**Background**

Survey contractors and harbour authorities search the seabed in water too shallow or too risky for a towed sonar. They need a torpedo-shaped autonomous underwater vehicle that two people can launch from a small boat. We build such vehicles to order, one or two for each customer, about 40 a year. Most customers add a sensor of their own.

**Goals**

- Survey for 8 hours at 4.3 knots with every sonar running.
- Work at 100 m depth, sealed to IP68.
- Float up unaided when the drive stops, and call by radio for at least 4 hours on its reserve.
- Recharge within 12 hours without opening the hull.
- Take 1 kg of customer's sensors and still float level.
- Let the battery come out without disturbing the sonars.

**Constraints**

- Mass: at most 55 kg.
- The body lies in customers' cradles for 190.5 mm hulls. The whole vehicle fits a case 2,100 mm long, 320 mm wide and 400 mm high inside.
- There is a lifting point near each end. Each carries twice its share of the weight, upward and sideways, as over a gunwale.
- Given sensors: two side-scan arrays, 458 x 36 mm, one on each flank; two Doppler heads of 109 mm diameter, looking up and down; one 44 mm transducer standing 43 mm out under the bow. The last must not touch a flat deck when the vehicle is set down.
- Sea water, with a fresh-water rinse after use.
- Works cost, without sonars, navigation, radio and modem: at most 20,000 euro.
- We are a small machine and sheet-metal shop. Our lathe takes work 500 mm long and bores 160 mm deep.

**Design reasoning**

## What depth, boat and battery ask

At 100 m the sea presses with 1,025 x 9.81 x 100 = 1.0 MPa. Energy comes next: I allow 120 W on average, so 8 hours take 960 Wh. Four modules of 250 Wh give 1,000 Wh.

The hull displaces about 49.3 kg of sea water. I set the mass at 48.75 kg, which leaves half a kilogram of lift. Each lifting point's share is 239 N, so it must carry 480 N.

## One dry hull, steered from the tail

| Choice | Option | Result |
|---|---|---|
| Hull | Flooded fairing round a pressure bottle | With 9 mm lost all round, the bottle is 173 mm across. It needs 1.21 times the length to float the same mass: 2.3 m, too long |
| | **Pressure hull is the outer skin** | 1,894 mm long |
| Steering | Four fins, four servos | Adds roll control, but two more servos and gear sets |
| | **Two coupled pairs** | Two servos; low weight holds roll |

The centre of gravity should lie about 11 mm under the centre of buoyancy. The rated propeller torque of 0.6 N m then heels the vehicle by asin(0.6 / (478 x 0.011)), about 7 degrees. The tank test must confirm that.

## Cutting the hull to suit the lathe

The body from the tail joint to the Doppler section is 725 mm long, and the lathe takes 500. It becomes two tubes of 491 and 230 mm with a ring between them. The tail shell would need a bore 282 mm deep, so it parts again at the aft handle's rear band.

One joint ring serves three places. Each hull joint has a 30 mm spigot, two O-rings of 3.5 mm cord and five radial M4 screws in stainless inserts. The screws sit on a raised step, so the O-rings pass their holes untouched.

The thinnest wall of the long tubes is 3.75 mm. Hoop stress there is 1.0 x 95.25 / 3.75 = 25 MPa, so titanium would only spend the budget. Collapse matters more: an endless aluminium tube of this wall fails at 69,000 / 3.56 x (3.75 / 93.4)³ = 1.25 MPa. Our longest thin span is about 120 mm between thicker lands, which helps a good deal.

Where fittings need blind threads, the wall stays 9.5 mm. Their holes leave 2.3 to 2.5 mm of metal, least under the bow handle.

## Getting the propeller shaft through the tip

A 57 mm brushless motor drives the 136 mm propeller directly. The sonars, navigation and radio take about 41 W, which leaves 79 W for the drive. The propeller turns at 1,500 rpm at a top speed of 5 knots, and at about 1,300 at 4.3. The torque is then at most 79 / 136 = 0.58 N m, against 0.6 rated. The beam coupling takes 2 N m against the motor's 1.2 peak.

The sea pushes the 10 mm shaft inward with about 78 N. The shaft runs in two 6000 bearings, and the fore one passes this load and the thrust into the tail cone's flange. Two spring-energised seals stand one behind the other, with grease between them.

## Turning two fins past one shaft

The propeller shaft crosses the fin axes. A yoke therefore joins each pair of fins and bows round the shaft, one forward and one aft.

At 5 knots a pair with 0.014 m² of area makes about 0.014 x 3,391 x 0.8 = 38 N. If the centre of pressure moves 14 mm behind the shaft, the pair needs 0.53 N m. The servo gives 0.6 N m, and 66 / 18 teeth raise that to 2.2, or about 2.0 after losses. Bending in the fin shaft is highest at its 8.5 mm inner end: 19 x 43 / 60 = 14 MPa.

The fins work to 20 degrees each way, and the yokes meet stops at 22.5. Tips at 145 mm radius keep the width inside the case.

## Lifting it and setting it down

The bow handle is milled in one piece. An upward 480 N on its bar gives at most 480 x 96 / 4 / 136 = 85 MPa, against a yield of 240. A sideways 480 N puts 240 x 34 / 38 = 215 N on one screw in each foot.

The wall under the aft handle is too thin for blind threads, so two stainless bands hold it. Under the same side pull the middle of a 12 x 6.35 mm bar would see up to 480 x 107 / 4 / 81 = 159 MPa, close to the yield of 5052-H32. The plate is therefore 9.5 mm thick. Its bar sees 480 x 107 / 4 / 181 = 71 MPa, and the plate just above the welds about 18. At the welds the band's slot leaves two toes of 5.4 mm, which see 240 x 33 / 163 = 49 MPa; softened by welding, 5052 yields at about 65.

The pull also pushes each foot round the hull with up to 240 x 127 / 89 = 342 N, too much to leave to band friction. A 3 mm pin in each foot therefore stands 2.4 mm deep in the hull, and presses on its hole with 342 / (3 x 2.4) = 48 MPa. The hole leaves 2.6 mm of wall. The bands hold the feet down on their pins, against about 240 x 39 / 24.5 = 382 N each.

A stainless guard reaches 12 mm beyond the bow transducer. Standing on a flat deck, its hoop takes about 280 N: 280 x 56 / 4 / 25 = 157 MPa at most, under the 205 MPa yield of soft 316.

## Materials and processes at 40 a year

| Pieces | Material | Process, and what it asks |
|---|---|---|
| Hull, rings, tail shells | 6061-T6, hard anodised | Turned; ports and slots milled; room left for the coat |
| Bow handle, keel bar, yokes | 6061-T6 | Milled |
| Tray, chassis, battery cases | 5052-H32 | Laser-cut and bent; open corners |
| Aft handle and feet | 5052-H32 | Laser-cut; feet rolled, then welded |
| Shafts | 316 | Turned; propeller shaft ground |
| Guard | 316 | Plate rolled, rods bent, welded |
| Nose cap, fin bushes | Acetal | Turned |
| Fins, propeller, fairings | PA12 | Powder-printed; 0.15 mm play at seats |
| Sectors, pinions | 316, phosphor bronze | Hobbed |
| Trim | S235, zinc plated | Laser-cut |

A fin mould at some 8,000 euro would put 50 euro on each of a year's 160 fins before any resin. Printing needs no mould, and one fin shape serves all four places.

We buy the motor, servos, bearings, seals, cells, sonars, navigation unit, computer cards, radio, modem and wet connector.

## Leads and the tray

Batteries, computer and main board ride on one tray. It slides in from aft, is screwed to the first ring and rests on runners in the second. One 7 mm trunk runs to the tail and one to the bow, each ending at a small node board. Nine leads unplug at the tray's aft end.

The navigation unit stands on a chassis fixed only to the Doppler housing, so it moves with the heads.

## Order of assembly and service

1. Build the shaft into the end cone, then join the tail cone and fin housing from inside.
2. Fit yokes, fin shafts, drive frame and motor; close the tail and add fins and propeller.
3. Build the modules and load the tray.
4. Fit antenna, connector and clips in the open mid hull.
5. Fit heads and chassis to the Doppler housing; add tubes and rings, then the outside sonars.
6. Slide in the tray, plug its leads, and close tail and nose.
7. Add outside zincs, handles and switch key. With the nose cap off, draw a vacuum through the valve behind it and watch for decay. Refit the cap, then trim in a tank. The trim lies inside, so draw a new vacuum after each change.

To take out the battery, remove the tail, four screws and nine plugs. The sonars stay on.

## Check against the brief

| Target | Verdict |
|---|---|
| 8 h at 4.3 knots | Not shown: 975 / 120 = 8.1 h with 25 Wh held back, under 2% to spare on an estimated 120 W. Drag and cold or aged cells to be tested; a shortfall asks for larger modules |
| 100 m, IP68 | Stress met: 25 MPa, even tripled at a hole, is well under the 240 of 6061-T6; collapse and seals to be pressure-tested |
| Floats up | Calculated lift in sea water is 0.5 kg, but the mass is an estimate: each vehicle has to be weighed and trimmed before release. Below about 1,014 kg/m³, as in a brackish harbour, trim must come out first |
| Calls for 4 h | 25 Wh / 5.2 W = 4.8 h, but the cut-off that keeps this reserve isn't in the model yet. It has to be worked out, then proved on cold cells |
| Recharge in 12 h | 9.65 Ah / 1.25 A = 7.7 h for each module; the final taper is to be tested |
| 1 kg of sensors, level | Not met yet: the model has no seat or socket for the sensors. A place clear of cradle and deck, a sealed port and a fused lead have to be worked out. The weight is covered near mid-length: up to 13 plates and two shims can come out, 1.46 kg. Other places to be tested |
| Battery out, sonars undisturbed | Met: the tray leaves aft, while heads and arrays keep their screws and seals |
| 55 kg | Met: 48.75 kg estimated |
| Cradle and case | Met: 190.5 mm hull; 1,894 x 290 x 347 mm overall |
| Lifting points | Met by calculation. Sideways the aft bar sees 71 MPa of about 160, its welded toes 49 of about 65, and a pin in each foot stops it turning round the hull. Aft handle to be tested |
| Given sensors | Met: all five have seats |
| Transducer off the deck | Met, 12 mm clear |
| Sea water | Anodising and four zincs; life to be tested |
| Lathe limits | Met: 491 mm long, 157 mm deep |
| 20,000 euro | Not costed; the parts list must be priced before release. Aluminium hull, shared ring and fin, and printing without moulds serve it |

Three more weak points remain. On a flat deck the vehicle stands on its guard and lower fin, so it belongs in its cradle. The hoop is flat for only 30 mm, so a lean of about atan(15 x 280 / 478 / 139), 4 degrees, tips the vehicle, which could crush a hand or foot. That hazard stays open: the guard needs a wider foot. Until it has one, the vehicle must be strapped into the customer's cradle as soon as it is aboard, and a manual has to demand this. At 5 knots it draws about 160 W, lasts some 6 hours and may ask up to 119 / 157 = 0.76 N m of its motor, over the 0.6 rated; a heat run must set how long that is allowed. The battery can't be changed without opening a sealed joint.

design.py (build123d, millimetres) builds the pieces and their assembly, and ends with product, the parts list, where each made piece names the folder of its shop programs. Its other words: bodies: what moves as one, the first standing still; joins: how the copies of a body hold; joints: a tree, each at 0 in the pose drawn; couples: gears, screws, belts and cables; cables: drawn only; order: each copy with the way it comes from, and how far; show: about six seconds of the product at work; yearly: how many are made in a year; spec: the ratings, loads, sizes and flows of such a product; drives: what moves each axis; balances: it walks, flies, swims or balances; tolerances: datums, sizes and fits that matter, by piece. Part 1 of 4:

FILE: design.py
"""Two-man-portable survey AUV: a 190.5 mm pressure hull, one propeller and two pairs of fins."""
import functools
import math
from bisect import bisect
from collections import namedtuple
from itertools import accumulate

from build123d import *

# Stations (x) run forward from the propeller. Angles round the hull run from port (0) over the top (90).
PORT, TOP, STARBOARD, BOTTOM = 0, 90, 180, 270
AXIS_HEIGHT = 150
HULL_R = 95.25
EDGE = 0.4  # broken edges of seams and recesses
LEAD, LEAD_RISE = 1.5, 0.55  # 20 degree lead-ins on spigots and seats
MOUTH, MOUTH_RISE = 2.2, 0.8  # the same for O-rings
COAT = 0.05  # hard anodising; half of it grows outward, so a bore closes and a spigot grows by this much
PLAY = 0.06  # of a joint, once it is anodised
SPIGOT_PLAY = PLAY + 2 * COAT  # as machined, off the spigot: bores, spigots and grooves take the full coat
PRINT_PLAY = 0.15  # each side of a seat in a sintered piece

# ---- Hull joints
JOINT_D, SPIGOT, SPIGOT_BORE = 180, 30, 156
STEP, STEP_L = 0.8, 11.5  # the screws sit on a step, so that the O-rings pass their holes untouched
JOINT_SCREW_X, JOINT_ANGLES = 8, (54, 126, 198, 270, 342)
Seal = namedtuple("Seal", "cord depth width places")
HULL_SEAL = Seal(3.5, 2.8, 4.8, (14.5, 22))
TAIL_SEAL = Seal(2.5, 2.0, 3.4, (3.5, 10))
PORT_SEAL = Seal(1.5, 1.2, 2.0, (3.5,))
INSERT_D, INSERT_PITCH, INSERT_L, INSERT_SUNK = 6, 0.75, 5, 0.3  # a solid M4 insert under each joint screw; 3.4 of metal stays under its hole
CSK_M4, CSK_M3, SUNK = 9.4, 7.2, 0.22
KEY_X, KEY_PIN, KEY_DEPTH, KEY_SLOT = 5, (3, 6), 3.5, (3.2, 7.5)  # a pin on the port side clocks each joint
PRY_NOTCH = (12, 2)  # one on each side of a joint, to lever it open
RIB, RING_BORE, RING_MOUTH, RING_WEB, WEB_BORE = 4, 169, 2.5, 32, 150
SCALLOP_R, SCALLOP_W, SCALLOPS = 84.4, 16, {50: (65,), 42: (209, 289), 29: (14, 137)}  # sweep: start angles
SLIDE_W, SLIDE_Y = 16, 75.5  # the round-ended slots that the tray's flanges pass and its runners seat in
WEB_HOLE_R, WEB_HOLE_ANGLES = 79.8, (193, 264, 276, 347)  # for the tray's end plate
AFT_RING_X, BOW_RING_X = 515, 1704
MID_RING_X = 1010  # the mid body is two tubes
FACE_HOLE_R, TRIM_ANGLES, CHASSIS_ANGLES, CHASSIS_PIN_ANGLES = 82.6, (252, 288), (15, 165, 235, 305), (200, 340)
PIN, PIN_DEPTH = (3, 10), 5  # spring pins that keep the inertial unit and the Doppler heads in line
THICK_BORE, THIN_BORE = 171.45, 177.8  # tube of 3/8 and 1/4 inch wall
RELIEF, RELIEF_X = 1.5, 34  # long bores are opened out behind the seal land
BLIND_GRIP = 4.8  # thread in a blind hole of the hull, whose flat bottom leaves 2.5 of the wall; thread lock fills it against the sea
PORT_D, PORT_PLAY, PORT_END = 12, 0.04 + COAT, 86  # sealed cable ports, anodised like the joints
STEM_THREAD, STEM_END, NUT_SEAT_R, SADDLE_D = 10, 76.5, 83.2, 20  # antenna and connector are locked in their ports by a nut inside
ANODE_ANGLE, HULL_ANODE_D, HULL_ANODE_R = JOINT_ANGLES[-1], 28, 105  # zincs on two joint screws, low on the port side

# ---- Tail
TAIL_START, TAIL_LENGTH, TAIL_ANGLE = 484, 490, 25
TIP_X, CONE_SEAM, FIN_SEAM, TAIL_SEAM = 24, 66, 150, 225
BAND_SEAM, BAND_LAND_R, BAND_JOINT_D, BAND_JOINT_BORE = 346, 89, 166, 142  # a joint under the aft band
SEAM_GAP, TAIL_SPIGOT = 0.2, 18
CONE_JOINT_D, CONE_PCD, CONE_FLANGE = 50, 36, 6
FIN_JOINT_D, FIN_PCD, FIN_JOINT_BORE = 96, 78, 68
TAIL_JOINT_D, TAIL_PCD, TAIL_JOINT_BORE, TAIL_FLANGE = 128, 112, 102, 6
DIAGONALS, TAIL_ANGLES, FRAME_ANGLES = (45, 135, 225, 315), (45, 135, 232, 315), (165, 285)
AFT_SHOULDER_X, BRACKET_HOLE_R, BRACKET_ANGLES = 356, 77.5, (248, 292)

# ---- Propeller drive
PROP_X, HUB_X, HUB_D, HUB_RECESS = 10, (1, 23), (22, 26), 4
PROP_PITCH, BLADES, PROP_PHASE = 120, 3, 48
BLADE = [(7, 17, 5), (16, 24, 4.8), (26, 28, 4.0), (36, 28, 3.2), (46, 26.5, 2.6), (54, 24, 2.1), (60, 21, 1.8), (64, 16.5, 1.6), (66.5, 11, 1.4), (68, 4, 1.2)]  # radius, chord, thickness
SHAFT_X, SHAFT_BAR, JOURNAL_D, SEAT_D, FLAT = (-2.6, 246), 12.7, 10, 8, 1
SEAT_X, COUPLING_SEAT_X = 7, 234
BEARING_D, BEARING_W, BEARING_X, BEARING_SHOULDER_D = 26, 8, (50, 76), 22  # 6000
BALL_D, BALL_CIRCLE = 4.76, 18
WAVE_GAP, WAVE_T = 1.2, 0.3  # a wave washer takes up the bearings' end play
CLIP_GROOVE_D, CLIP_D, CLIP_W, CLIP_PLAY = 9, 18.5, 1.1, 0.1  # DIN 6799
BEARING_SEAT_D = JOURNAL_D + 0.004  # the middle of k5
SEAL_LAND_D = 9.96  # the bearings pass over it freely
SEAL_D, SEAL_W, SEAL_X, SEALS, SEAL_BACK_D = 16, 5, 33, 2, 11  # one behind the other, with grease between
RETAINER_THREAD, RETAINER_DEPTH = 20, 6  # the seals pass its crests with 1.5 to spare
COUPLING_X, COUPLING_D, COUPLING_L, COUPLING_SCREWS = 236, 19, 26, (241, 257)
MOTOR_X, MOTOR_D, MOTOR_L, MOTOR_FLANGE = 272, 57, 94, 6
MOTOR_PILOT, MOTOR_HOLES = 38.1, 47.14  # NEMA 23 face

# ---- Fins and their drives
FIN_X, FIN_TIP_R, FIN_TRAIL, FIN_GAP = 175, 145, -64, 1.5
FIN_LEAD, FIN_SWEEP, FIN_CORNER, FIN_THICK = (35, 72), 25, 14, 0.125
FIN_RANGE, FIN_PIN_R = 20, 101
FIN_SHAFT_D, FIN_STOCK_D, FIN_SHAFT_R, COLLAR_D, COLLAR_R = 10, (9.6, 6), (26.5, 106), 15.875, (61.6, 63.6)
FIN_END_D, FIN_END_R = 8.5, (42, 45)  # the cross-drilled end passes the O-ring without touching it
TANG_T, TANG_REACH, TANG_R = 3.04, 28, (67, 97)  # the plate that turns the fin
BUSH_D, BUSH_FLANGE_D, BUSH_R, GLAND_R, FIN_CORD = 14, 17.5, (53, 58.5, 60.5), 49.8, 2.4
CAVITY_R, STOP_REACH = (43, 47, 51), 23.9  # the yokes meet floor and frame at 22.5 degrees, inside the servos' travel
YOKE_X, YOKE_BRIDGE, YOKE_W, YOKE_R, YOKE_SLOT = (-8, 18), 11, 38, (26, 36.5), (30.4, 15)
YOKE_SCREW_R, YOKE_SCREW_HOLE, SECTOR_SCREW_Y = 31.25, (4.3, 7.5), 10
MODULE, PINION_TEETH, WHEEL_TEETH, BACKLASH = 1, 18, 66, 0.06
SECTOR_T, SECTOR_HALF, SECTOR_HUB, PINION_R, PINION_W = 4.76, 30, (8, 15), 36, 6
SPLINE_TEETH, SPLINE_D, SPLINE_PLAY = 25, (5.4, 5.9), 0.06  # standard 25T servo spline
SERVO_X = FIN_X + MODULE * (PINION_TEETH + WHEEL_TEETH) / 2
SERVO_CASE, SERVO_R, SERVO_SEAT, SERVO_TAB, SERVO_HOLES = (40, 20), (10.5, 35), 28, 2.5, (48, 10)  # standard low-profile servo
SERVO_MID = SERVO_X + 10
FRAME_X, FRAME_FLANGE_X, FRAME_D, FRAME_HOLLOW = FIN_X + STOP_REACH, 206, 78, 46
GEAR_NOTCH_W, GEAR_NOTCH_R, TAB_SLOT, SERVO_POCKET, POCKET_CORNER = 50, 35, (23, 258), (42, 22), 3.5
FLOOR_X = FIN_X - STOP_REACH

# ---- Doppler section, bow and nose
DOPPLER_X, DOPPLER_L, DOPPLER_BORE = 1310, 136, 142
HEAD_RECESS_D, HEAD_RECESS_R, HEAD_APEX_R, HEAD_TOP_R, BEAM_ANGLE = 126, 83, 97, 90, 20
HEAD_SEAT_D, HEAD_SEAT_R, HEAD_BORE, HEAD_PCD, HEAD_PIN_ANGLES = 110, 76, 70, 96, (67.5, 292.5)
BULKHEAD_X, BULKHEAD_FLANGE, BULKHEAD_PLATE, CAP_SPIGOT = 1810, 5, (-2, 12), 16
CAP_L, CAP_CORNER, CAP_WALL = 70, 50, 6
INLET_D, VENT_X, VENT_D = 11.5, 23, 10
PROBE_D, PROBE_L = 14, 26  # the conductivity probe stands 37 behind the nose, so that the cap takes a bump
SENSOR_PLACES, ANODE_PLACES = ((40, 25), (0, 0), (0, 55)), ((40, -35), (-40, -35))
TRIM_R, TRIM_CHORD, TRIM_T, TRIM_WEIGHTS, SHIM_T, SHIMS, TRIM_ROD = 88, 30, 12.7, 2, 1.52, 6, (50, 8)  # 690 g and 80 g each; the rods' length and grip
MID_HULL = (AFT_RING_X + RIB / 2, MID_RING_X - RIB / 2)
FORE_HULL = (MID_RING_X + RIB / 2, DOPPLER_X - DOPPLER_L / 2)
BOW_HULL = (DOPPLER_X + DOPPLER_L / 2, BOW_RING_X - RIB / 2)
NOSE_HULL = (BOW_RING_X + RIB / 2, BULKHEAD_X)
RING_SCREW_X = MID_HULL[1] - JOINT_SCREW_X

# ---- Fittings outside
ANTENNA_X, ANTENNA_SPLIT, ANTENNA_SCREW, STUB_KEY_R = 608, 186, (47, 11), 107
MAST_POCKET = (28, 8.4, 58)  # reach, width and height of a screw head's pocket, which is open to the flank and drains
ANTENNA = [(88, 42, -27, 80, 2.4), (97, 40, -27, 75, 2.4), (112, 31, -29, 67, 2.3), (125, 27, -35, 60, 2.2), (136, 27, -47, 54, 2.2), (148, 31, -69, 47, 2.2),
           (157, 38, -86, 42, 2.3), (165, 44, -100, 38, 2.4), (174, 48, -108, 33, 2.5), (183, 48, -110, 27, 2.5), (190, 44, -106, 18, 2.5), (195, 33, -96, 2, 2.4), (197, 18, -80, -18, 2.2)]  # height, width, aft, fore, fullness
ELEMENT, ELEMENT_X, STUB_D, STUB_TOP, STUB_COLLAR = (72, 26, 13), -28, 14, 112, (18, 98)
POT_COVER, CAP_PLUG = 2.5, 2.5  # resin on every side of the element, and how far the cap reaches into it
FEEDTHROUGH_THREAD, FEEDTHROUGH_H, COAX_D, COAX_WAY = (6, 7), 8, 2.8, 6
ARRAY_X, ARRAY_W, ARRAY_R, ARRAY_ANGLES, ARRAY_PORT_X, ARRAY_SCREWS = (560, 1018), 36, 109, (198, 342), 590, (635, 815)
KEEL_X, KEEL_W, KEEL_R, KEEL_ROUND, KEEL_SCREWS = (739, 1045), 52, 113, 12, (775, 835)
SEAT_R, RING_SEAT_R = HULL_R + 12 - BLIND_GRIP, 101  # under the heads of screws into the hull and into a ring
CONNECTOR_X, CONNECTOR_ANGLE, CONNECTOR_SCREWS, CONNECTOR = 600, 168, (24, 56), (-47, 16, 26, 109)
CONNECTOR_ROUND = 7
CONNECTOR_FAIRING = [(-31, -20, 20, 80, 113, 4), (30, -20, 20, 80, 113, 4), (55, -17, 17, 82, 108, 3), (75, -8, 8, 88, 98, 2.5)]
SWITCH_X, SWITCH_SLOT, SWITCH_Y, SWITCH_PLAY, MAGNET = 40, (14, 6.4), (-16, 19), 0.25, (10, 4)  # the switch key slides down into the fairing, and ends flush with it
NAIL_NOTCH, NAIL_SLOT, NAIL_Y = (13, 14), (8, 3), 15  # a notch in the fairing lets a fingertip reach the key's slot
PRONG_T, PRONG_ROOT, BARB_Y, BARB = 1.3, -6.5, -13.8, 0.6
CHIN_X, CHIN_D, CHIN_R, CHIN_FOOT, CHIN_FOOT_T, CHIN_HALF = 1622, 44, 138, (-50, 46), 3, 21
CHIN_SCREWS, FAIRING_SCREWS, FAIRING_AFT, FAIRING_W, FAIRING_R = (32, 15), (-102, -67), -125, (14, 38), 127
ROD_D, HOOP_X, HOOP_W, HOOP_BEND, RAIL_X, RAIL_BEND, GUARD_WINDOW = 6.35, -42, 56, 13, 39, 14, (47, 13.5)
GUARD_R = AXIS_HEIGHT - ROD_D / 2
BAND_X, BAND_W, BAND_T, POST_W, FOOT_HALF, FOOT_T = (338, 473), 15.9, 0.6, 28, 16, 4.76
BAND_R = (BAND_LAND_R, HULL_R)
FOOT_KEY = (2.4, 2.6)  # a joint key in each foot of the aft handle stops it turning round the hull: the pin's reach and its hole's depth
HANDLE_T, HANDLE_BAR, GRIP_X, GRIP_W, GRIP_SCREWS = 9.525, (121, 133), (331, 487), 18, (346, 466)
GRIP_GROOVES, GRIP_PITCH, GRIP_GROOVE = 3, 36, (2, 0.6)
BOW_HANDLE_X, BOW_HANDLE_SPAN, BOW_HANDLE_H, BOW_HANDLE_BAR, BOW_HANDLE_T, BOW_HANDLE_ROUND = 1609, 96, 36, 9, 11, 2
BOW_LEG, BOW_CORNER, BOW_GROOVE, BOW_GROOVE_PITCH = 10, 5, 1, 32
BOW_FOOT_W, BOW_FOOT_SCREWS, BOW_FOOT_BLEND, BOW_ROUND_END = 44, 32, 2.3, 13  # each leg stands on a saddle with a screw on either side
STICK_X, STICK_R, STICK_D, CLIP_L, CLIP_PAD_R = (795, 1012), 107, 16, 44, 102
CLIP_WALL, CLIP_SQUEEZE, CLIP_MOUTH, CLIP_RIBS = 1.4, 0.4, 13, (-12, 12)

# ---- Chassis, battery and electronics
SHEET, THIN_SHEET = 2.28, 1.21
TRAY_X, TRAY_W, TRAY_Z, TRAY_TOP, TRAY_FLANGE, FLANGE_HOLE_Y = (AFT_RING_X - RING_WEB / 2, DOPPLER_X - DOPPLER_L / 2 - SPIGOT - 1), 129, -55.9, -5, 77.5, 72.5
TRAY_LEAD, RUNNER_L, RUNNER_TAPER, RUNNER_PLAY, RUNNER_PEGS = 8, 60, (12, 3), 0.3, (-18, 18)
END_PLATE_T, TRAY_PLATE_R, TRAY_PLATE_TOP, HAND_SLOT, SOCKET_Y, SOCKET_Z = 4.76, 84, -3, (56, 22, -26), 44, -19
LANE_Y, LANE_Z, LANE_W = 70.5, -41.5, 7  # the arrays' leads run aft between tray and hull
TRIM_PLATE, TRIM_STUD_Y, TRIM_STATIONS = (58, 72, 3.04), 27, {560: 2, 814.5: 3, 945.5: 4, 1076.5: 4}  # 100 g each; station: plates fitted, of four at most
CHASSIS_FACE_X = DOPPLER_X + DOPPLER_L / 2 + SPIGOT
CHASSIS_X, CHASSIS_W, CHASSIS_TOP = (CHASSIS_FACE_X + END_PLATE_T, 1700), 116, (24, -36)
CHASSIS_PLATE_R, CHASSIS_PLATE_TOP, CHASSIS_WINDOW = 88, 28, (102, -50)
TAB_W, TAB_CORNER, WALL_SETBACK = 72, 6, 6
FLOOR_Z = TRAY_Z + SHEET
BRACKET_L, BRACKET_W, BRACKET_Z, BRACKET_TAB_Z = 122, 112, -47, -77
CELL, CELL_ROWS, CELL_COLUMNS, VOLTS = (18, 60, 65), 7, 2, 25.9
MODULE_X, MODULE_PITCH, MODULES, CASE_L, CASE_W, CASE_SIDE, CASE_END = 749, 131, 4, 129.4, 123.4, 124, 116
BASE_DEPTH, COVER_HEIGHT, CASE_HOLE_X, PLUG_HOLE_D = 48, 37, 50, 22
PACK_Z = TRAY_TOP - BASE_DEPTH + THIN_SHEET
PACK_TOP, BOARD_T, POST = 72, 1.6, 8
DECK_X, DECK_HOLE_X, WINDOW = (545, 673), 54, (84, 70)
GROMMET_D = 12
MAIN_X = sum(DECK_X) / 2
Board = namedtuple("Board", "size holes plugs")
MAIN_BOARD = Board((120, 104), (110, 94), {"J1": (50, -30), "J2": (50, -10), "J3": (50, 10), "J4": (50, 30), "J5": (-50, 30), "J6": (-50, 6),
                                           "J7": (-36, 44), "J8": (-20, 44), "J9": (-4, 44), "J10": (-50, -30), "J11": (-50, -13), "J12": (-40, -20), "J13": (-40, -12)})
NODE_BOARD = Board((96, 50), (88, 42), {"J1": (38, 2), "J2": (22, 16), "J3": (4, 16), "J4": (-12, 16), "J5": (-40, 8), "J6": (-40, -7), "J7": (-28, -19)})
BATTERY_BOARD = Board((100, 64), (90, 54), {"J1": (34, 0), "J2": (-20, 25.5), "J3": (14, -21.5)})
Unit = namedtuple("Unit", "size holes foot lid_sockets end_sockets")  # sockets: x and y on the lid; end (1 or -1), y and z on an end
CARD, CARD_SPACER = (90.17, 95.89), 15.24  # PC/104
CARD_HOLES = [(x - CARD[0] / 2, y - CARD[1] / 2) for x, y in ((5.08, 5.08), (85.09, 5.08), (8.89, 90.81), (82.55, 90.81))]  # PC/104
CARD_PITCH = CARD_SPACER + BOARD_T
RADIO = Unit((40, 90, 16), (0, 80), 5, ((0, -30), (-9, 0)), ())
DRIVER = Unit((96, 48, 22), (86, 0), 5, ((22, 0), (-22, 7), (-11, 18)), ())
PROCESSOR = Unit((60, 104, 22), (0, 94), 5, ((0, 4),), ((-1, 10, 11), (-1, -10, 11)))
INERTIAL = Unit((80, 104, 78), (66, 94), 5, (), ((1, 22, 54),))
MODEM = Unit((46, 104, 22), (0, 94), 5, ((0, -12),), ((1, 0, 13),))
STACK_X, RADIO_X, PROCESSOR_X, INERTIAL_X, MODEM_X, BOW_NODE_X = 617, 523, 1446, 1520, 1587, 1666
SHELF_X, DRIVER_Y, TAIL_NODE_Y = 424, -29, 28
TRUNK_D, TRUNK_Y, TRUNK_Z, BATTERY_LEAD_D, BATTERY_LANE_Z = 7, 46, 44, 5, 56
COMB_X, COMB_T, COMB_FOOT = -45, 6, (16, 2)
TRUNK_ANGLE, TRUNK_CLIP_X, CLIP_FOOT = 40, (640, 840, 1128.5), 1.7  # the bow trunk stays in the hull when the tray is drawn
WALL_SENSOR = (20, 6)
REED_OFFSET = 8  # straight under the magnet's pole the field has no part along the blades; here it has 7 mT
REED_X = CONNECTOR_X + SWITCH_X + REED_OFFSET
LEAK_X = (464, 1440, 960, 1194)  # aft, bow, mid and fore hull; the last two lie at the fore ends of their bays, which are lowest under way
BILGE_ANGLE, BILGE_D, CLIMB_X = 235, 2.5, (564, 569)  # the fore hull's lead passes the middle ring's scallop, and both climb the wall in the mid hull's relief

STANDING = (Align.CENTER, Align.CENTER, Align.MIN)
Via = namedtuple("Via", "x r")  # in a turned outline: an arc runs through this point


# ======================================================================== helpers
def sin(a):
    return math.sin(math.radians(a))


def cos(a):
    return math.cos(math.radians(a))


def tan(a):
    return math.tan(math.radians(a))


def polar(x, angle, r):
    return (x, r * cos(angle), r * sin(angle))


def radial(x, angle, r=0):
    """A place on the hull: X forward, Z outward."""
    return Pos(x, 0, 0) * Rot(angle - TOP, 0, 0) * Pos(0, 0, r)


def axial(x, y=0, z=0, way=1):
    """A place whose Z points forward (1) or aft (-1)."""
    return Pos(x, y, z) * Rot(0, 90 * way, 0)


def grid(spacing, x=0, y=0):
    return [(x + i * spacing[0] / 2, y + j * spacing[1] / 2) for i in ((-1, 1) if spacing[0] else (0,)) for j in ((-1, 1) if spacing[1] else (0,))]


def tail_r(x):
    """The tail's cubic (Myring) curve."""
    s, c, slope = TAIL_START - x, TAIL_LENGTH, tan(TAIL_ANGLE)
    return HULL_R - (3 * HULL_R / c**2 - slope / c) * s**2 + (2 * HULL_R / c**3 - slope / c**2) * s**3


def tail_skin(aft, fore):
    """One arc of the tail, with both edges broken."""
    a, b, mid = aft + EDGE, fore - EDGE, (aft + fore) / 2
    return [(aft, tail_r(a) - EDGE), (a, tail_r(a)), Via(mid, tail_r(mid)), (b, tail_r(b)), (fore, tail_r(b) - EDGE)]


def skin(aft, fore, r=HULL_R):
    return [(aft, r - EDGE), (aft + EDGE, r), (fore - EDGE, r), (fore, r - EDGE)]


def spigot(seam, end, d):
    """A spigot from the seam to its end, listed aft to fore."""
    way, r = math.copysign(1, end - seam), (d - SPIGOT_PLAY) / 2
    return sorted([(seam, r), (end - way * LEAD, r), (end, r - LEAD_RISE)])


def socket(mouth, end, d, lead=MOUTH, rise=MOUTH_RISE):
    """The bore for a spigot, listed aft to fore."""
    way = math.copysign(1, end - mouth)
    return sorted([(mouth, d / 2 + rise), (mouth + way * lead, d / 2), (end, d / 2)])


def hull_spigot(seam, end, d):
    way, r = math.copysign(1, end - seam), (d - SPIGOT_PLAY) / 2
    return sorted([(seam, r + STEP - PLAY), (seam + way * STEP_L, r + STEP - PLAY), *spigot(seam + way * (STEP_L + 2), end, d)])


def hull_socket(mouth, end, d):
    way, r = math.copysign(1, end - mouth), d / 2
    return sorted([*socket(mouth, mouth + way * (STEP_L + 0.5), d + 2 * STEP), (mouth + way * (STEP_L + 2.7), r), (end, r)])


def grooves(seam, way, d, seal):
    """O-ring grooves on a spigot: aft side, width, root diameter."""
    return [(seam + way * (p + seal.width / 2) - seal.width / 2, seal.width, d - 2 * seal.depth) for p in seal.places]


def half_section(points):
    with BuildSketch() as sketch:
        with BuildLine():
            ring = [*points, points[0]]
            for k, (a, b) in enumerate(zip(ring, ring[1:])):
                if isinstance(b, Via):
                    ThreePointArc(tuple(a), tuple(b), tuple(ring[k + 2]))
                elif not isinstance(a, Via) and math.dist(a, b) > 1e-6:
                    Line(a, b)
        make_face()
    return sketch.sketch


def turn(outside, inside=None, cuts=()):
    """Revolves an outline about X, and cuts its grooves."""
    inside = inside or [(outside[0][0], 0), (outside[-1][0], 0)]
    revolve(half_section([*outside, *inside[::-1]]), Axis.X)
    for x, width, root in cuts:
        revolve(half_section([(x, root / 2), (x + width, root / 2), (x + width, root / 2 + 5), (x, root / 2 + 5)]), Axis.X, mode=Mode.SUBTRACT)


def spun(points, mode=Mode.ADD):
    revolve(Plane.XZ * half_section(points), Axis.Z, mode=mode)


PITCH = {3: 0.5, 4: 0.7, 6: 1, 10: 1}


def hole(at, along, d, depth, **more):
    return {"at": list(at), "along": list(along), "d": d, "depth": depth, **more}


def tapped(at, along, size, grip, through=False, pitch=None):
    """A thread for a screw that goes in by grip."""
    pitch = pitch or PITCH[size]
    return hole(at, along, round(size - pitch, 1), round(grip + (4 if through else 3.1) * pitch, 1), tap=size, tap_depth=round(grip + (2.2 if through else 1.5) * pitch, 2), pitch=pitch)


def inward(x, angle, r=HULL_R):
    return polar(x, angle, r), polar(0, angle, -1)


def drill(holes):
    """Cuts drilled, tapped, reamed and countersunk holes, with the drill's point."""
    bits = []
    for h in holes:
        r, depth = h.get("ream", h["d"]) / 2, h["depth"]
        mouth = [(h["countersink"] / 2, 0), (r, h["countersink"] / 2 - r)] if "countersink" in h else [(h.get("tap", 2 * r) / 2, 0)]
        thread = [(h["tap"] / 2, h["tap_depth"]), (r, h["tap_depth"])] if "tap" in h else []
        outline = [(0, -0.4), (mouth[0][0], -0.4), *mouth, *thread, (r, depth), (0, depth if h.get("flat") else depth + r / tan(59))]
        bit = Solid.revolve(Face(Wire.make_polygon([(u, 0, w) for u, w in outline])), 360, Axis.Z)
        bits.append(bit.moved(Plane(h["at"], z_dir=h["along"]).location))
    add(bits, mode=Mode.SUBTRACT)


def post(d, z0, z1, places=((0, 0),), mode=Mode.ADD):
    with Locations(*[(x, y, (z0 + z1) / 2) for x, y in places]):
        Cylinder(d / 2, abs(z1 - z0), mode=mode)


def block(x, y, z, mode=Mode.ADD):
    with Locations((sum(x) / 2, sum(y) / 2, sum(z) / 2)):
        Box(x[1] - x[0], y[1] - y[0], z[1] - z[0], mode=mode)


def about(size):
    return (-size / 2, size / 2)


def saddle(r=HULL_R, x=(-600, 600)):
    """Cuts a cylinder about the hull's axis: by default, to let a fitting lie on the hull."""
    with Locations((sum(x) / 2, 0, 0)):
        Cylinder(r, x[1] - x[0], rotation=(0, 90, 0), mode=Mode.SUBTRACT)


def shell_segment(r, t, half, x, mode=Mode.ADD):
    """Part of a tube round the hull, half degrees to each side of the top."""
    revolve(Rot(TOP - half, 0, 0) * half_section([(x[0], r), (x[1], r), (x[1], r + t), (x[0], r + t)]), Axis.X, 2 * half, mode=mode)


def bent(points, t):
    """The section of a sheet along a middle line, bent to an inside radius of one thickness."""
    with BuildSketch() as sketch:
        with BuildLine():
            FilletPolyline(*points, radius=1.5 * t)
        trace(line_width=t)
    return sketch.sketch


def foil(chord, thick, trail=0.9):
    """A symmetric foil with its nose at the origin and its tail along +X."""
    stations = [(1 - cos(k * 9)) for k in range(11)]
    half = [5 * (thick - 0.3 * trail) * (0.2969 * s**0.5 - 0.126 * s - 0.3516 * s**2 + 0.2843 * s**3 - 0.1036 * s**4) + trail / 2 * s for s in stations]
    side = [Vector(s * chord, h) for s, h in zip(stations, half)]
    points = [*side[::-1], *(Vector(p.X, -p.Y) for p in side[1:])]
    return Wire([Edge.make_spline(points, parameters=list(range(len(points)))), Edge.make_line(points[-1], points[0])])


def section(x, y0, y1, z0, z1, n):
    """A rounded outline across X. n: 2 an ellipse, 3 full, 6 nearly square."""
    y, half, z, high, edges = (y0 + y1) / 2, (y1 - y0) / 2, (z0 + z1) / 2, (z1 - z0) / 2, []
    for way in (1, -1):
        turns = [k * 180 / 400 for k in range(401)]
        fine = [Vector(x, y + half * math.copysign(abs(cos(t)) ** (2 / n), cos(t)), z + way * high * (abs(sin(t)) ** (2 / n) if 0 < t < 180 else 0)) for t in turns]
        run = [0, *accumulate((b - a).length + 0.03 for a, b in zip(fine, fine[1:]))]
        points = [fine[min(bisect(run, run[-1] * k / 16 - 1e-6), 400) if k <= 8 else 400 - bisect(run, run[-1] * (16 - k) / 16 - 1e-6)] for k in range(17)]
        edges.append(Edge.make_spline(points, [Vector(0, 0, way * s) * (points[1] - points[0]).length for s in (1, -1)], parameters=list(range(17)), scale=False))
    return Wire(edges)


def body(rows, count=22, at=Plane.XY):
    """A smooth solid along X through rows (x, y0, y1, z0, z1, n), lofted at even steps."""
    steps = [math.hypot(b[0] - a[0], max(abs(v - u) for u, v in zip(a[1:5], b[1:5]))) for a, b in zip(rows, rows[1:])]
    rates = [[(v - u) / h for u, v in zip(a, b)] for a, b, h in zip(rows, rows[1:], steps)]
    slopes = [rates[0], *([2 * p * q / (p + q) if p * q > 0 else 0 for p, q in zip(a, b)] for a, b in zip(rates, rates[1:])), rates[-1]]
    wires = []
    for i in range(count):
        s, k = i * sum(steps) / (count - 1), 0
        while k < len(steps) - 1 and s > steps[k]:
            s, k = s - steps[k], k + 1
        t, h = s / steps[k], steps[k]
        row = [(1 + 2 * t) * (1 - t) ** 2 * a + t * (1 - t) ** 2 * h * p + t * t * (3 - 2 * t) * b + t * t * (t - 1) * h * q for a, b, p, q in zip(rows[k], rows[k + 1], slopes[k], slopes[k + 1])]
        wires.append(at * section(*row))
    return Solid.make_loft(wires)


def gear(teeth):
    """The outline of an involute wheel, 20 degrees, with a tooth on +X."""
    pitch_r, step = MODULE * teeth / 2, 360 / teeth
    base, root, tip = pitch_r * cos(20), pitch_r - 1.25 * MODULE, pitch_r + MODULE
    involute = lambda r: math.degrees(math.tan(math.acos(base / r)) - math.acos(base / r))
    half = lambda r: step / 4 - math.degrees(BACKLASH / 2 / pitch_r) + involute(pitch_r) - involute(max(r, base))
    point = lambda r, a: (r * cos(a), r * sin(a))
    radii = [root + (tip - root) * k / 5 for k in range(6)]
    tooth = [Edge.make_spline([Vector(point(r, -half(r))) for r in radii]), Edge.make_three_point_arc(point(tip, -half(tip)), point(tip, 0), point(tip, half(tip))),
             Edge.make_spline([Vector(point(r, half(r))) for r in radii[::-1]]), Edge.make_three_point_arc(point(root, half(root)), point(root, step / 2), point(root, step - half(root)))]
    return Face(Wire([edge.rotate(Axis.Z, k * step) for k in range(teeth) for edge in tooth]))


def spigot_r(d=JOINT_D, step=STEP - PLAY):
    return (d - SPIGOT_PLAY) / 2 + step


def joint_threads(x, d=JOINT_D, step=STEP - PLAY):
    return [tapped(*inward(x, a, spigot_r(d, step)), INSERT_D, INSERT_SUNK + INSERT_L, pitch=INSERT_PITCH) for a in JOINT_ANGLES]


def joint_holes(x, r=HULL_R, plain=()):
    """Countersunk, but for those whose screw also holds a fitting."""
    return [hole(*inward(x, a, r), 4.5, 7, **({} if a in plain else {"countersink": CSK_M4})) for a in JOINT_ANGLES]


def key_hole(x, d=JOINT_D):
    return hole(*inward(x, PORT, spigot_r(d)), KEY_PIN[0], KEY_DEPTH)


def foot_hole(k):
    """For the pin of the aft handle's rear (0) or front (1) foot."""
    return {**hole(*inward(BAND_X[k], TOP, BAND_R[k]), KEY_SLOT[0], FOOT_KEY[1]), "flat": True}


def notches(mouth, way):
    """In a mouth whose tube runs toward way: side (1 is port), middle, length and width of the pry notches and the key's slot."""
    return [(side, mouth - way * depth, 4 * depth, width) for side, (width, depth) in ((1, PRY_NOTCH), (-1, PRY_NOTCH), (1, KEY_SLOT))]


def notch(*mouths):
    for side, x, length, width in [n for mouth in mouths for n in notches(*mouth)]:
        with BuildSketch(Plane((x, side * 80, 0), x_dir=(1, 0, 0), z_dir=(0, side, 0))) as sketch:
            RectangleRounded(length, width, KEY_SLOT[0] / 2 - 0.01)
        extrude(sketch.sketch, 20, mode=Mode.SUBTRACT)


def face_threads(x, way, angles, grip=8):
    return [tapped(polar(x, a, FACE_HOLE_R), (way, 0, 0), 4, grip) for a in angles]


def blind(at, along):
    return {**tapped(at, along, 4, BLIND_GRIP), "flat": True}


def cable_port(x, angle):
    return hole(*inward(x, angle), PORT_D - 0.3, 12, ream=PORT_D, countersink=PORT_D + 1.4)


def port_spigot(x=0):
    """The sealed spigot under a fitting, with the groove for its O-ring."""
    post(PORT_D - PORT_PLAY, PORT_END, HULL_R + 1, [(x, 0)])
    with Locations((x, 0, PORT_SEAL_R)):
        Cylinder(PORT_D / 2, PORT_SEAL.width, mode=Mode.SUBTRACT)
        Cylinder(PORT_D / 2 - PORT_SEAL.depth, PORT_SEAL.width)


PORT_SEAL_R = HULL_R - PORT_SEAL.places[0] - PORT_SEAL.width / 2

# ======================================================================== tail shells
CONE_END = CONE_SEAM + TAIL_SPIGOT
END_CONE_OUTSIDE = [*tail_skin(TIP_X, CONE_SEAM - SEAM_GAP), *spigot(CONE_SEAM - SEAM_GAP, CONE_END, CONE_JOINT_D)]
THREAD_FLOOR_X, SEAL_END, WAVE_X = SEAL_X - LEAD, SEAL_X + SEALS * SEAL_W, BEARING_X[0] - WAVE_GAP
END_CONE_AFT_BORE = [(TIP_X, RETAINER_THREAD / 2 + 0.2), (TIP_X + 0.7, RETAINER_THREAD / 2 - 0.5), (THREAD_FLOOR_X, RETAINER_THREAD / 2 - 0.5),
                     *socket(THREAD_FLOOR_X, SEAL_END, SEAL_D, LEAD, LEAD_RISE), (SEAL_END, SEAL_BACK_D / 2)]
END_CONE_BORE = [(SEAL_END + 3, SEAL_BACK_D / 2), (SEAL_END + 3, BEARING_SHOULDER_D / 2), (WAVE_X, BEARING_SHOULDER_D / 2), *socket(CONE_END, WAVE_X, BEARING_D, LEAD, LEAD_RISE)]
END_CONE_GROOVES = grooves(CONE_SEAM, 1, CONE_JOINT_D, TAIL_SEAL)
END_CONE_HOLES = [tapped(polar(CONE_END, a, CONE_PCD / 2), (-1, 0, 0), 4, 6) for a in DIAGONALS]


def make_end_cone():
    with BuildPart() as part:
        turn(END_CONE_OUTSIDE, END_CONE_AFT_BORE + END_CONE_BORE, END_CONE_GROOVES)
        with Locations(axial(TIP_X)):
            Cylinder(RETAINER_THREAD / 2, RETAINER_DEPTH, align=STANDING, mode=Mode.SUBTRACT)
        drill(END_CONE_HOLES)
    return part.part


FIN_JOINT_END = FIN_SEAM - TAIL_SPIGOT
TAIL_CONE_OUTSIDE = tail_skin(CONE_SEAM, FIN_SEAM)
TAIL_CONE_AFT_BORE = [*socket(CONE_SEAM, CONE_END, CONE_JOINT_D), (CONE_END, 11)]
TAIL_CONE_BORE = [(CONE_END + CONE_FLANGE, 11), (CONE_END + CONE_FLANGE, 31), (98, 34), (FIN_JOINT_END, 34), *socket(FIN_SEAM, FIN_JOINT_END, FIN_JOINT_D)]
TAIL_CONE_HOLES = [*[hole(polar(CONE_END + CONE_FLANGE, a, CONE_PCD / 2), (-1, 0, 0), 4.5, 7) for a in DIAGONALS],
                   *[tapped(polar(FIN_JOINT_END, a, FIN_PCD / 2), (-1, 0, 0), 4, 6.3) for a in DIAGONALS]]


def make_tail_cone():
    with BuildPart() as part:
        turn(TAIL_CONE_OUTSIDE, TAIL_CONE_AFT_BORE + TAIL_CONE_BORE)
        drill(TAIL_CONE_HOLES)
    return part.part


FIN_HOUSING_OUTSIDE = [*spigot(FIN_SEAM + SEAM_GAP, FIN_JOINT_END, FIN_JOINT_D), *tail_skin(FIN_SEAM + SEAM_GAP, TAIL_SEAM)]
FIN_HOUSING_BORE = [(FIN_JOINT_END, FIN_JOINT_BORE / 2), (FLOOR_X, FIN_JOINT_BORE / 2), (FLOOR_X, CAVITY_R[0]), (165, CAVITY_R[1]), (183, CAVITY_R[1]), (189, CAVITY_R[2]),
                    (FRAME_X, CAVITY_R[2]), *socket(TAIL_SEAM, FRAME_X, TAIL_JOINT_D)]
FIN_HOUSING_GROOVES = grooves(FIN_SEAM, -1, FIN_JOINT_D, TAIL_SEAL)
FIN_HOUSING_HOLES = [*[hole(polar(FLOOR_X, a, FIN_PCD / 2), (-1, 0, 0), 4.5, 20) for a in DIAGONALS],
                     *[tapped(polar(FRAME_X, a, TAIL_PCD / 2), (-1, 0, 0), 4, 8.3) for a in TAIL_ANGLES + FRAME_ANGLES]]
FIN_PORT = [(BUSH_FLANGE_D + 0.5, BUSH_R[1]), (BUSH_D, GLAND_R), (FIN_SHAFT_D + 0.3, 40)]  # diameter, floor


def make_fin_housing():
    with BuildPart() as part:
        turn(FIN_HOUSING_OUTSIDE, FIN_HOUSING_BORE, FIN_HOUSING_GROOVES)
        for d, floor in FIN_PORT:
            with Locations(*[radial(FIN_X, a, floor + 15) for a in (PORT, TOP, STARBOARD, BOTTOM)]):
                Cylinder(d / 2, 30, mode=Mode.SUBTRACT)
        drill(FIN_HOUSING_HOLES)
    return part.part


LAND_X, BAND_JOINT_END, TAIL_SHOULDER_X = BAND_X[0] - POST_W / 2, BAND_SEAM - SPIGOT, TAIL_SEAM + TAIL_FLANGE
TAIL_HOUSING_OUTSIDE = [*spigot(TAIL_SEAM + SEAM_GAP, FRAME_FLANGE_X, TAIL_JOINT_D), *tail_skin(TAIL_SEAM + SEAM_GAP, LAND_X)[:3], (LAND_X, BAND_LAND_R), *skin(0, BAND_SEAM, BAND_LAND_R)[2:]]
TAIL_HOUSING_BORE = [(FRAME_FLANGE_X, TAIL_JOINT_BORE / 2), (TAIL_SHOULDER_X, TAIL_JOINT_BORE / 2), (TAIL_SHOULDER_X, 71.2), (250, 74.5), (278, 78.7), *hull_socket(BAND_SEAM, BAND_JOINT_END - 1, BAND_JOINT_D)]
TAIL_HOUSING_GROOVES = grooves(TAIL_SEAM, -1, TAIL_JOINT_D, TAIL_SEAL)
TAIL_HOUSING_HOLES = [*[hole(polar(FRAME_FLANGE_X, a, TAIL_PCD / 2), (1, 0, 0), 4.5, 26) for a in TAIL_ANGLES], *joint_holes(BAND_SEAM - JOINT_SCREW_X, BAND_LAND_R), foot_hole(0)]


def make_tail_housing():
    with BuildPart() as part:
        turn(TAIL_HOUSING_OUTSIDE, TAIL_HOUSING_BORE, TAIL_HOUSING_GROOVES)
        drill(TAIL_HOUSING_HOLES)
        notch((BAND_SEAM, -1))
    return part.part


AFT_HULL_END = AFT_RING_X - RIB / 2
AFT_HULL_OUTSIDE = [*hull_spigot(BAND_SEAM, BAND_JOINT_END, BAND_JOINT_D), *skin(BAND_SEAM, 0, BAND_LAND_R)[:2], (LAND_X + POST_W, BAND_LAND_R), Via(418, 93.6), (TAIL_START, HULL_R), *skin(0, AFT_HULL_END)[2:]]
AFT_HULL_BORE = [(BAND_JOINT_END, 76), (329, 76), (334, BAND_JOINT_BORE / 2), (AFT_SHOULDER_X, BAND_JOINT_BORE / 2), (AFT_SHOULDER_X, 85.4), (385, 88), *hull_socket(AFT_HULL_END, 420, JOINT_D)]
AFT_HULL_GROOVES = grooves(BAND_SEAM, -1, BAND_JOINT_D, HULL_SEAL)
AFT_HULL_HOLES = [*joint_threads(BAND_SEAM - JOINT_SCREW_X, BAND_JOINT_D), key_hole(BAND_SEAM - KEY_X, BAND_JOINT_D), *joint_holes(AFT_HULL_END - JOINT_SCREW_X, plain=[ANODE_ANGLE]),
                  *[tapped(polar(AFT_SHOULDER_X, a, BRACKET_HOLE_R), (-1, 0, 0), 4, 7.7) for a in BRACKET_ANGLES], foot_hole(1)]


def make_aft_hull():
    with BuildPart() as part:
        turn(AFT_HULL_OUTSIDE, AFT_HULL_BORE, AFT_HULL_GROOVES)
        drill(AFT_HULL_HOLES)
        notch((AFT_HULL_END, -1))
    return part.part


# ======================================================================== hull tubes, rings and nose
Tube = namedtuple("Tube", "length stock_bore aft_bore fore_bore reliefs holes")


def relief(mouth, end):
    way = math.copysign(1, end - mouth)
    return (mouth + way * RELIEF_X, end - way * RELIEF) if abs(end - mouth) > 2 * RELIEF_X else None


def tube(span, stock_bore, thick, holes=(), plain=()):
    """A hull tube from x = 0, bored from both ends up to the thick part, which takes the blind holes."""
    length, step = span[1] - span[0], (JOINT_D - stock_bore) / 2
    a, b = thick[0] - span[0], thick[1] - span[0]
    moved = [{**h, "at": [h["at"][0] - span[0], *h["at"][1:]]} for h in holes]
    return Tube(length, stock_bore, [*hull_socket(0, a - step, JOINT_D), (a, stock_bore / 2)], [(b, stock_bore / 2), *hull_socket(length, b + step, JOINT_D)],
                (relief(0, a - step), relief(length, b + step)),
                [*joint_holes(JOINT_SCREW_X), *joint_holes(length - JOINT_SCREW_X, plain=plain), *moved])


ANTENNA_SEAT = math.sqrt(HULL_R**2 - ANTENNA_SCREW[1] ** 2)
MID_TUBE = tube(MID_HULL, THICK_BORE, (580, 852), [
    cable_port(ANTENNA_X, TOP), cable_port(CONNECTOR_X, CONNECTOR_ANGLE), *[cable_port(ARRAY_PORT_X, a) for a in ARRAY_ANGLES],
    *[blind((ANTENNA_X + ANTENNA_SCREW[0], s * ANTENNA_SCREW[1], ANTENNA_SEAT), (0, 0, -1)) for s in (-1, 1)],
    *[blind(*inward(CONNECTOR_X + x, CONNECTOR_ANGLE)) for x in CONNECTOR_SCREWS], *[blind(*inward(x, a)) for x in ARRAY_SCREWS for a in ARRAY_ANGLES],
    *[blind(*inward(x, BOTTOM)) for x in KEEL_SCREWS]], JOINT_ANGLES[2:])
FORE_TUBE = tube(FORE_HULL, THIN_BORE, (1122, 1135))
BOW_HANDLE_SCREWS, BOW_FOOT_SEAT = grid((BOW_HANDLE_SPAN, BOW_FOOT_SCREWS)), math.sqrt(HULL_R**2 - (BOW_FOOT_SCREWS / 2) ** 2)
BOW_TUBE = tube(BOW_HULL, THICK_BORE, (1510, 1666), [
    cable_port(CHIN_X, BOTTOM), *[blind(*inward(CHIN_X + x, BOTTOM + a)) for x, a in grid([2 * v for v in CHIN_SCREWS])],
    *[blind(*inward(CHIN_X + x, BOTTOM)) for x in FAIRING_SCREWS], *[blind((BOW_HANDLE_X + x, y, BOW_FOOT_SEAT), (0, 0, -1)) for x, y in BOW_HANDLE_SCREWS]], [ANODE_ANGLE])
NOSE_TUBE = tube(NOSE_HULL, THIN_BORE, (1753, 1763))


def hull_tube(sizes):
    with BuildPart() as part:
        turn(skin(0, sizes.length), sizes.aft_bore + sizes.fore_bore)
        for span in filter(None, sizes.reliefs):
            saddle(JOINT_D / 2 + RELIEF, sorted(span))
        drill(sizes.holes)
        notch((0, 1), (sizes.length, -1))
    return part.part


def make_mid_hull():
    return hull_tube(MID_TUBE)


def make_fore_hull():
    return hull_tube(FORE_TUBE)


def make_bow_hull():
    return hull_tube(BOW_TUBE)


def make_nose_hull():
    return hull_tube(NOSE_TUBE)


def double_spigot(length):
    """Outside, grooves and holes of a piece with a spigot at each end."""
    half = length / 2
    return ([*hull_spigot(-half, -half - SPIGOT, JOINT_D), *skin(-half, half), *hull_spigot(half, half + SPIGOT, JOINT_D)],
            grooves(-half, -1, JOINT_D, HULL_SEAL) + grooves(half, 1, JOINT_D, HULL_SEAL),
            [h for way in (-1, 1) for h in (*joint_threads(way * (half + JOINT_SCREW_X)), key_hole(way * (half + KEY_X)))])


def mirrored(bore):
    return [(-x, r) for x, r in bore[::-1]]


RING_END = RIB / 2 + SPIGOT
RING_OUTSIDE, RING_GROOVES, RING_HOLES = double_spigot(RIB)
RING_HOLES += [tapped(polar(-RING_WEB / 2, a, WEB_HOLE_R), (1, 0, 0), 4, 7.3) for a in WEB_HOLE_ANGLES]
RING_INSIDE = [(0, WEB_BORE / 2), (RING_WEB / 2, WEB_BORE / 2), (RING_WEB / 2, RING_BORE / 2), (RING_END - RING_MOUTH, RING_BORE / 2), (RING_END, RING_BORE / 2 + RING_MOUTH)]


def scallop(angle, sweep):
    """The relief between two screw bosses, seen from the bow."""
    with BuildSketch() as sketch:
        SlotArc(Edge.make_circle(SCALLOP_R - SCALLOP_W / 2, Plane.XY, angle, angle + sweep), SCALLOP_W)
    return sketch.sketch


def make_joint_ring():
    with BuildPart() as part:
        turn(RING_OUTSIDE, mirrored(RING_INSIDE) + RING_INSIDE, RING_GROOVES)
        for sweep, starts in SCALLOPS.items():
            for angle in starts:
                extrude(Plane.YZ * scallop(angle, sweep), RING_WEB / 2 + 1, both=True, mode=Mode.SUBTRACT)
        with BuildSketch(Plane.YZ):
            with Locations((0, TRAY_TOP)):
                SlotCenterToCenter(2 * SLIDE_Y, SLIDE_W)
        extrude(amount=RING_WEB / 2 + 1, both=True, mode=Mode.SUBTRACT)
        drill(RING_HOLES)
    return part.part


DOPPLER_END = DOPPLER_L / 2 + SPIGOT
DOPPLER_OUTSIDE, DOPPLER_GROOVES, DOPPLER_HOLES = double_spigot(DOPPLER_L)
DOPPLER_HOLES += face_threads(DOPPLER_END, -1, CHASSIS_ANGLES) + [hole(polar(DOPPLER_END, a, FACE_HOLE_R), (-1, 0, 0), PIN[0], PIN_DEPTH) for a in CHASSIS_PIN_ANGLES]
DOPPLER_INSIDE = [(0, DOPPLER_BORE / 2), (HEAD_SEAT_D / 2, DOPPLER_BORE / 2), (HEAD_SEAT_D / 2 + 7, SPIGOT_BORE / 2), (DOPPLER_END, SPIGOT_BORE / 2)]
HEAD_SCREWS, HEAD_PINS = ([polar(0, a, HEAD_PCD / 2)[1:] for a in angles] for angles in (DIAGONALS, HEAD_PIN_ANGLES))
DOPPLER_HOLES += [hole((x, y, s * HEAD_SEAT_R), (0, 0, -s), PIN[0], PIN_DEPTH) for s in (1, -1) for x, y in HEAD_PINS]
DOPPLER_HOLES += [tapped((x, y, s * HEAD_SEAT_R), (0, 0, -s), 4, 7) for s in (1, -1) for x, y in HEAD_SCREWS]


def on_rim(edge, d, floor):
    """Whether an edge is part of the mouth of a head's recess, seat or opening."""
    return all(abs(math.hypot(p.X, p.Y) - d / 2) < 0.01 and abs(p.Z) > floor + 0.1 for p in (edge @ 0.3, edge @ 0.6)) and edge.geom_type != GeomType.LINE

def make_doppler_housing():
    with BuildPart() as part:
        turn(DOPPLER_OUTSIDE, mirrored(DOPPLER_INSIDE) + DOPPLER_INSIDE, DOPPLER_GROOVES)
        for side in (1, -1):
            post(HEAD_RECESS_D, side * HEAD_RECESS_R, side * 100, mode=Mode.SUBTRACT)
            post(HEAD_SEAT_D, side * HEAD_SEAT_R, side * 100, mode=Mode.SUBTRACT)
        post(HEAD_BORE, -100, 100, mode=Mode.SUBTRACT)
        for d, floor in ((HEAD_RECESS_D, HEAD_RECESS_R), (HEAD_SEAT_D, HEAD_SEAT_R), (HEAD_BORE, HEAD_SEAT_R - EDGE)):
            chamfer([edge for edge in part.edges() if on_rim(edge, d, floor)], EDGE)
        drill(DOPPLER_HOLES)
    return part.part


BULKHEAD_END, CAP_PLAY = BULKHEAD_FLANGE + CAP_SPIGOT, 0.25
BULKHEAD_OUTSIDE = [*hull_spigot(0, -SPIGOT, JOINT_D), *skin(0, BULKHEAD_FLANGE), *spigot(BULKHEAD_FLANGE, BULKHEAD_END, JOINT_D - CAP_PLAY)]
BULKHEAD_GROOVES = grooves(0, -1, JOINT_D, HULL_SEAL)
BULKHEAD_HOLES = [*joint_threads(-JOINT_SCREW_X), key_hole(-KEY_X), *joint_threads(BULKHEAD_FLANGE + JOINT_SCREW_X, JOINT_D - CAP_PLAY, 0), *face_threads(-SPIGOT, 1, TRIM_ANGLES, TRIM_ROD[1]),
                  *[tapped((BULKHEAD_PLATE[1], y, z), (-1, 0, 0), 10, 14, through=True) for y, z in SENSOR_PLACES],
                  *[tapped((BULKHEAD_PLATE[1], y, z), (-1, 0, 0), 4, 6) for y, z in ANODE_PLACES]]


def make_nose_bulkhead():
    r = SPIGOT_BORE / 2
    with BuildPart() as part:
        turn(BULKHEAD_OUTSIDE, [(-SPIGOT, r), (BULKHEAD_PLATE[0], r), (BULKHEAD_PLATE[0], 0), (BULKHEAD_PLATE[1], 0), (BULKHEAD_PLATE[1], r), (BULKHEAD_END, r)], BULKHEAD_GROOVES)
        drill(BULKHEAD_HOLES)
    return part.part


def cap_corner(radius):
    x, r = CAP_L - CAP_CORNER, HULL_R - CAP_CORNER
    return [(x, r + radius), Via(x + radius * sin(45), r + radius * cos(45)), (x + radius, r)]


CAP_OUTSIDE = [*skin(0, CAP_L)[:2], *cap_corner(CAP_CORNER)]
CAP_INSIDE = [*socket(0, CAP_SPIGOT + 1, JOINT_D, LEAD, LEAD_RISE), *cap_corner(CAP_CORNER - CAP_WALL)]
CAP_HOLES = [*joint_holes(JOINT_SCREW_X), hole((CAP_L, 0, 0), (-1, 0, 0), INLET_D, 7),
             *[hole(*inward(VENT_X, a), VENT_D, 8) for a in (TOP, BOTTOM)]]  # air out at the top, water out at the bottom


def make_nose_cap():
    """Free-flooding. The inlet's jet washes the conductivity probe; the vents are half as large again as the inlet,
    so that their suction cancels the ram pressure at the depth sensor."""
    with BuildPart() as part:
        turn([*CAP_OUTSIDE, (CAP_L, 0)], [*CAP_INSIDE, (CAP_L - CAP_WALL, 0)])
        drill(CAP_HOLES)
    return part.part


TRIM_RODS = [polar(0, a, FACE_HOLE_R)[1:] for a in TRIM_ANGLES]


def trim_holes(t):
    return [hole((x, y, t), (0, 0, -1), 4.5, t + 1) for x, y in TRIM_RODS]


def trim_outline():
    with BuildSketch() as sketch:
        Circle(TRIM_R)
        split(bisect_by=Plane.XZ.offset(TRIM_CHORD))
    return sketch.sketch


def nose_trim(t):
    with BuildPart() as part:
        extrude(trim_outline(), t)
        drill(trim_holes(t))
    return part.part


def make_trim_weight():
    return nose_trim(TRIM_T)


def make_trim_shim():
    return nose_trim(SHIM_T)


def trim_plate_outline():
    with BuildSketch() as sketch:
        RectangleRounded(*TRIM_PLATE[:2], 4)
        with Locations(*grid((0, 2 * TRIM_STUD_Y))):
            Circle(2.4, mode=Mode.SUBTRACT)
    return sketch.sketch


def make_trim_plate():
    """Stacked on studs under the tray. Moving one to the next station changes the pitch by about a degree and a half."""
    with BuildPart() as part:
        extrude(trim_plate_outline(), TRIM_PLATE[2])
    return part.part


# ======================================================================== propeller drive
SHOULDER_X = BEARING_X[1] + BEARING_W
SHAFT_OUTSIDE = [(SHAFT_X[0], 2.3), (SHAFT_X[0] + 0.7, 3), (SEAT_X, 3), (SEAT_X, 3.6), (SEAT_X + EDGE, SEAT_D / 2), (HUB_X[1], SEAT_D / 2), (HUB_X[1], SEAL_LAND_D / 2 - EDGE),
                 (HUB_X[1] + 1.1, SEAL_LAND_D / 2), (BEARING_X[0], SEAL_LAND_D / 2), (BEARING_X[0], BEARING_SEAT_D / 2), (SHOULDER_X, BEARING_SEAT_D / 2), (SHOULDER_X, SHAFT_BAR / 2), (COUPLING_SEAT_X, SHAFT_BAR / 2),
                 (COUPLING_SEAT_X, SEAT_D / 2 - 0.01), (SHAFT_X[1] - EDGE, SEAT_D / 2 - 0.01), (SHAFT_X[1], SEAT_D / 2 - 0.01 - EDGE)]
SHAFT_GROOVES = [(SEAT_X - 2, 2, 4.6), (BEARING_X[0] - CLIP_PLAY - CLIP_W - 0.05, CLIP_W + 0.05, CLIP_GROOVE_D)]
SHAFT_FLATS = [(SEAT_X - 1, HUB_X[1] - 1.3), (COUPLING_SEAT_X + 2, SHAFT_X[1] + 1)]


def make_propeller_shaft():
    with BuildPart() as part:
        turn(SHAFT_OUTSIDE, cuts=SHAFT_GROOVES)
        for span in SHAFT_FLATS:
            block(span, about(12), (-6, FLAT - SEAT_D / 2), Mode.SUBTRACT)
    return part.part


SPACER_OUTSIDE, SPACER_BORE = skin(0, BEARING_X[1] - BEARING_X[0] - BEARING_W, 6.9), 10.1


def make_bearing_spacer():
    with BuildPart() as part:
        turn(SPACER_OUTSIDE, [(0, SPACER_BORE / 2), (SPACER_OUTSIDE[-1][0], SPACER_BORE / 2)])
    return part.part


RETAINER_L, RETAINER_SHOULDER, RETAINER_BORE = SEAL_X - TIP_X - 0.1, THREAD_FLOOR_X - TIP_X, 11
RETAINER_OUTSIDE = [(0, 9.4), (0.6, RETAINER_THREAD / 2), (4.4, RETAINER_THREAD / 2), (5, 9.2), (RETAINER_SHOULDER, 9.2), (RETAINER_SHOULDER, SEAL_D / 2 - 0.2), (RETAINER_L, SEAL_D / 2 - 0.2)]
RETAINER_HOLES = [hole((0, y, 0), (1, 0, 0), 2, 3) for y in about(14.8)]  # for a pin spanner


def make_seal_retainer():
    with BuildPart() as part:
        turn(RETAINER_OUTSIDE, [(0, RETAINER_BORE / 2), (RETAINER_L, RETAINER_BORE / 2)])
        drill(RETAINER_HOLES)
    return part.part


def make_propeller():
    """Right-handed, with three narrow blades of constant pitch."""
    wires = []
    for r, chord, thick in BLADE:
        angle = math.degrees(math.atan(PROP_PITCH / (2 * math.pi * max(r, 16))))
        wires.append(foil(chord, thick).moved(Pos(PROP_X + 1, 0, r) * Rot(0, 0, 90 + angle) * Pos(-chord / 2, 0, 0)))
    blade = Solid.make_loft(wires)
    with BuildPart() as part:
        turn([(HUB_X[0], HUB_D[0] / 2 - 1), (HUB_X[0] + 1, HUB_D[0] / 2), (HUB_X[1], HUB_D[1] / 2)])
        add([blade.rotate(Axis.X, PROP_PHASE + k * 360 / BLADES) for k in range(BLADES)])
        with BuildSketch(Plane.YZ):
            Circle(SEAT_D / 2 + PRINT_PLAY)
            split(bisect_by=Plane.XZ.offset(SEAT_D / 2 - FLAT + PRINT_PLAY), keep=Keep.BOTTOM)
        extrude(amount=HUB_X[1], mode=Mode.SUBTRACT)
        for x, d, depth in ((HUB_X[0], 17.6, HUB_RECESS), (HUB_X[1] - 1.6, 16.6, 1.6)):
            with Locations(axial(x + depth / 2)):
                Cylinder(d / 2, depth, mode=Mode.SUBTRACT)
    return part.part


FRAME_PILOT = TAIL_JOINT_D - PLAY - COAT
FRAME_OUTSIDE = [(FRAME_X, TAIL_JOINT_D / 2 - 0.5), (FRAME_X + 0.5, FRAME_PILOT / 2), (FRAME_FLANGE_X, FRAME_PILOT / 2), (FRAME_FLANGE_X, FRAME_D / 2), *skin(0, MOTOR_X, FRAME_D / 2)[2:]]
FRAME_BORE = [(FRAME_X, FRAME_HOLLOW / 2), (MOTOR_X - 10, FRAME_HOLLOW / 2), (MOTOR_X - 10, MOTOR_PILOT / 2), (MOTOR_X - EDGE, MOTOR_PILOT / 2), (MOTOR_X, MOTOR_PILOT / 2 + EDGE)]
SERVO_SIDES, GEAR_NOTCH_END = (TOP, PORT), SERVO_X + 15
SERVO_SCREWS = [radial(x, a, SERVO_SEAT) * Pos(0, y, 0) for a in SERVO_SIDES for x, y in grid(SERVO_HOLES, SERVO_MID)]
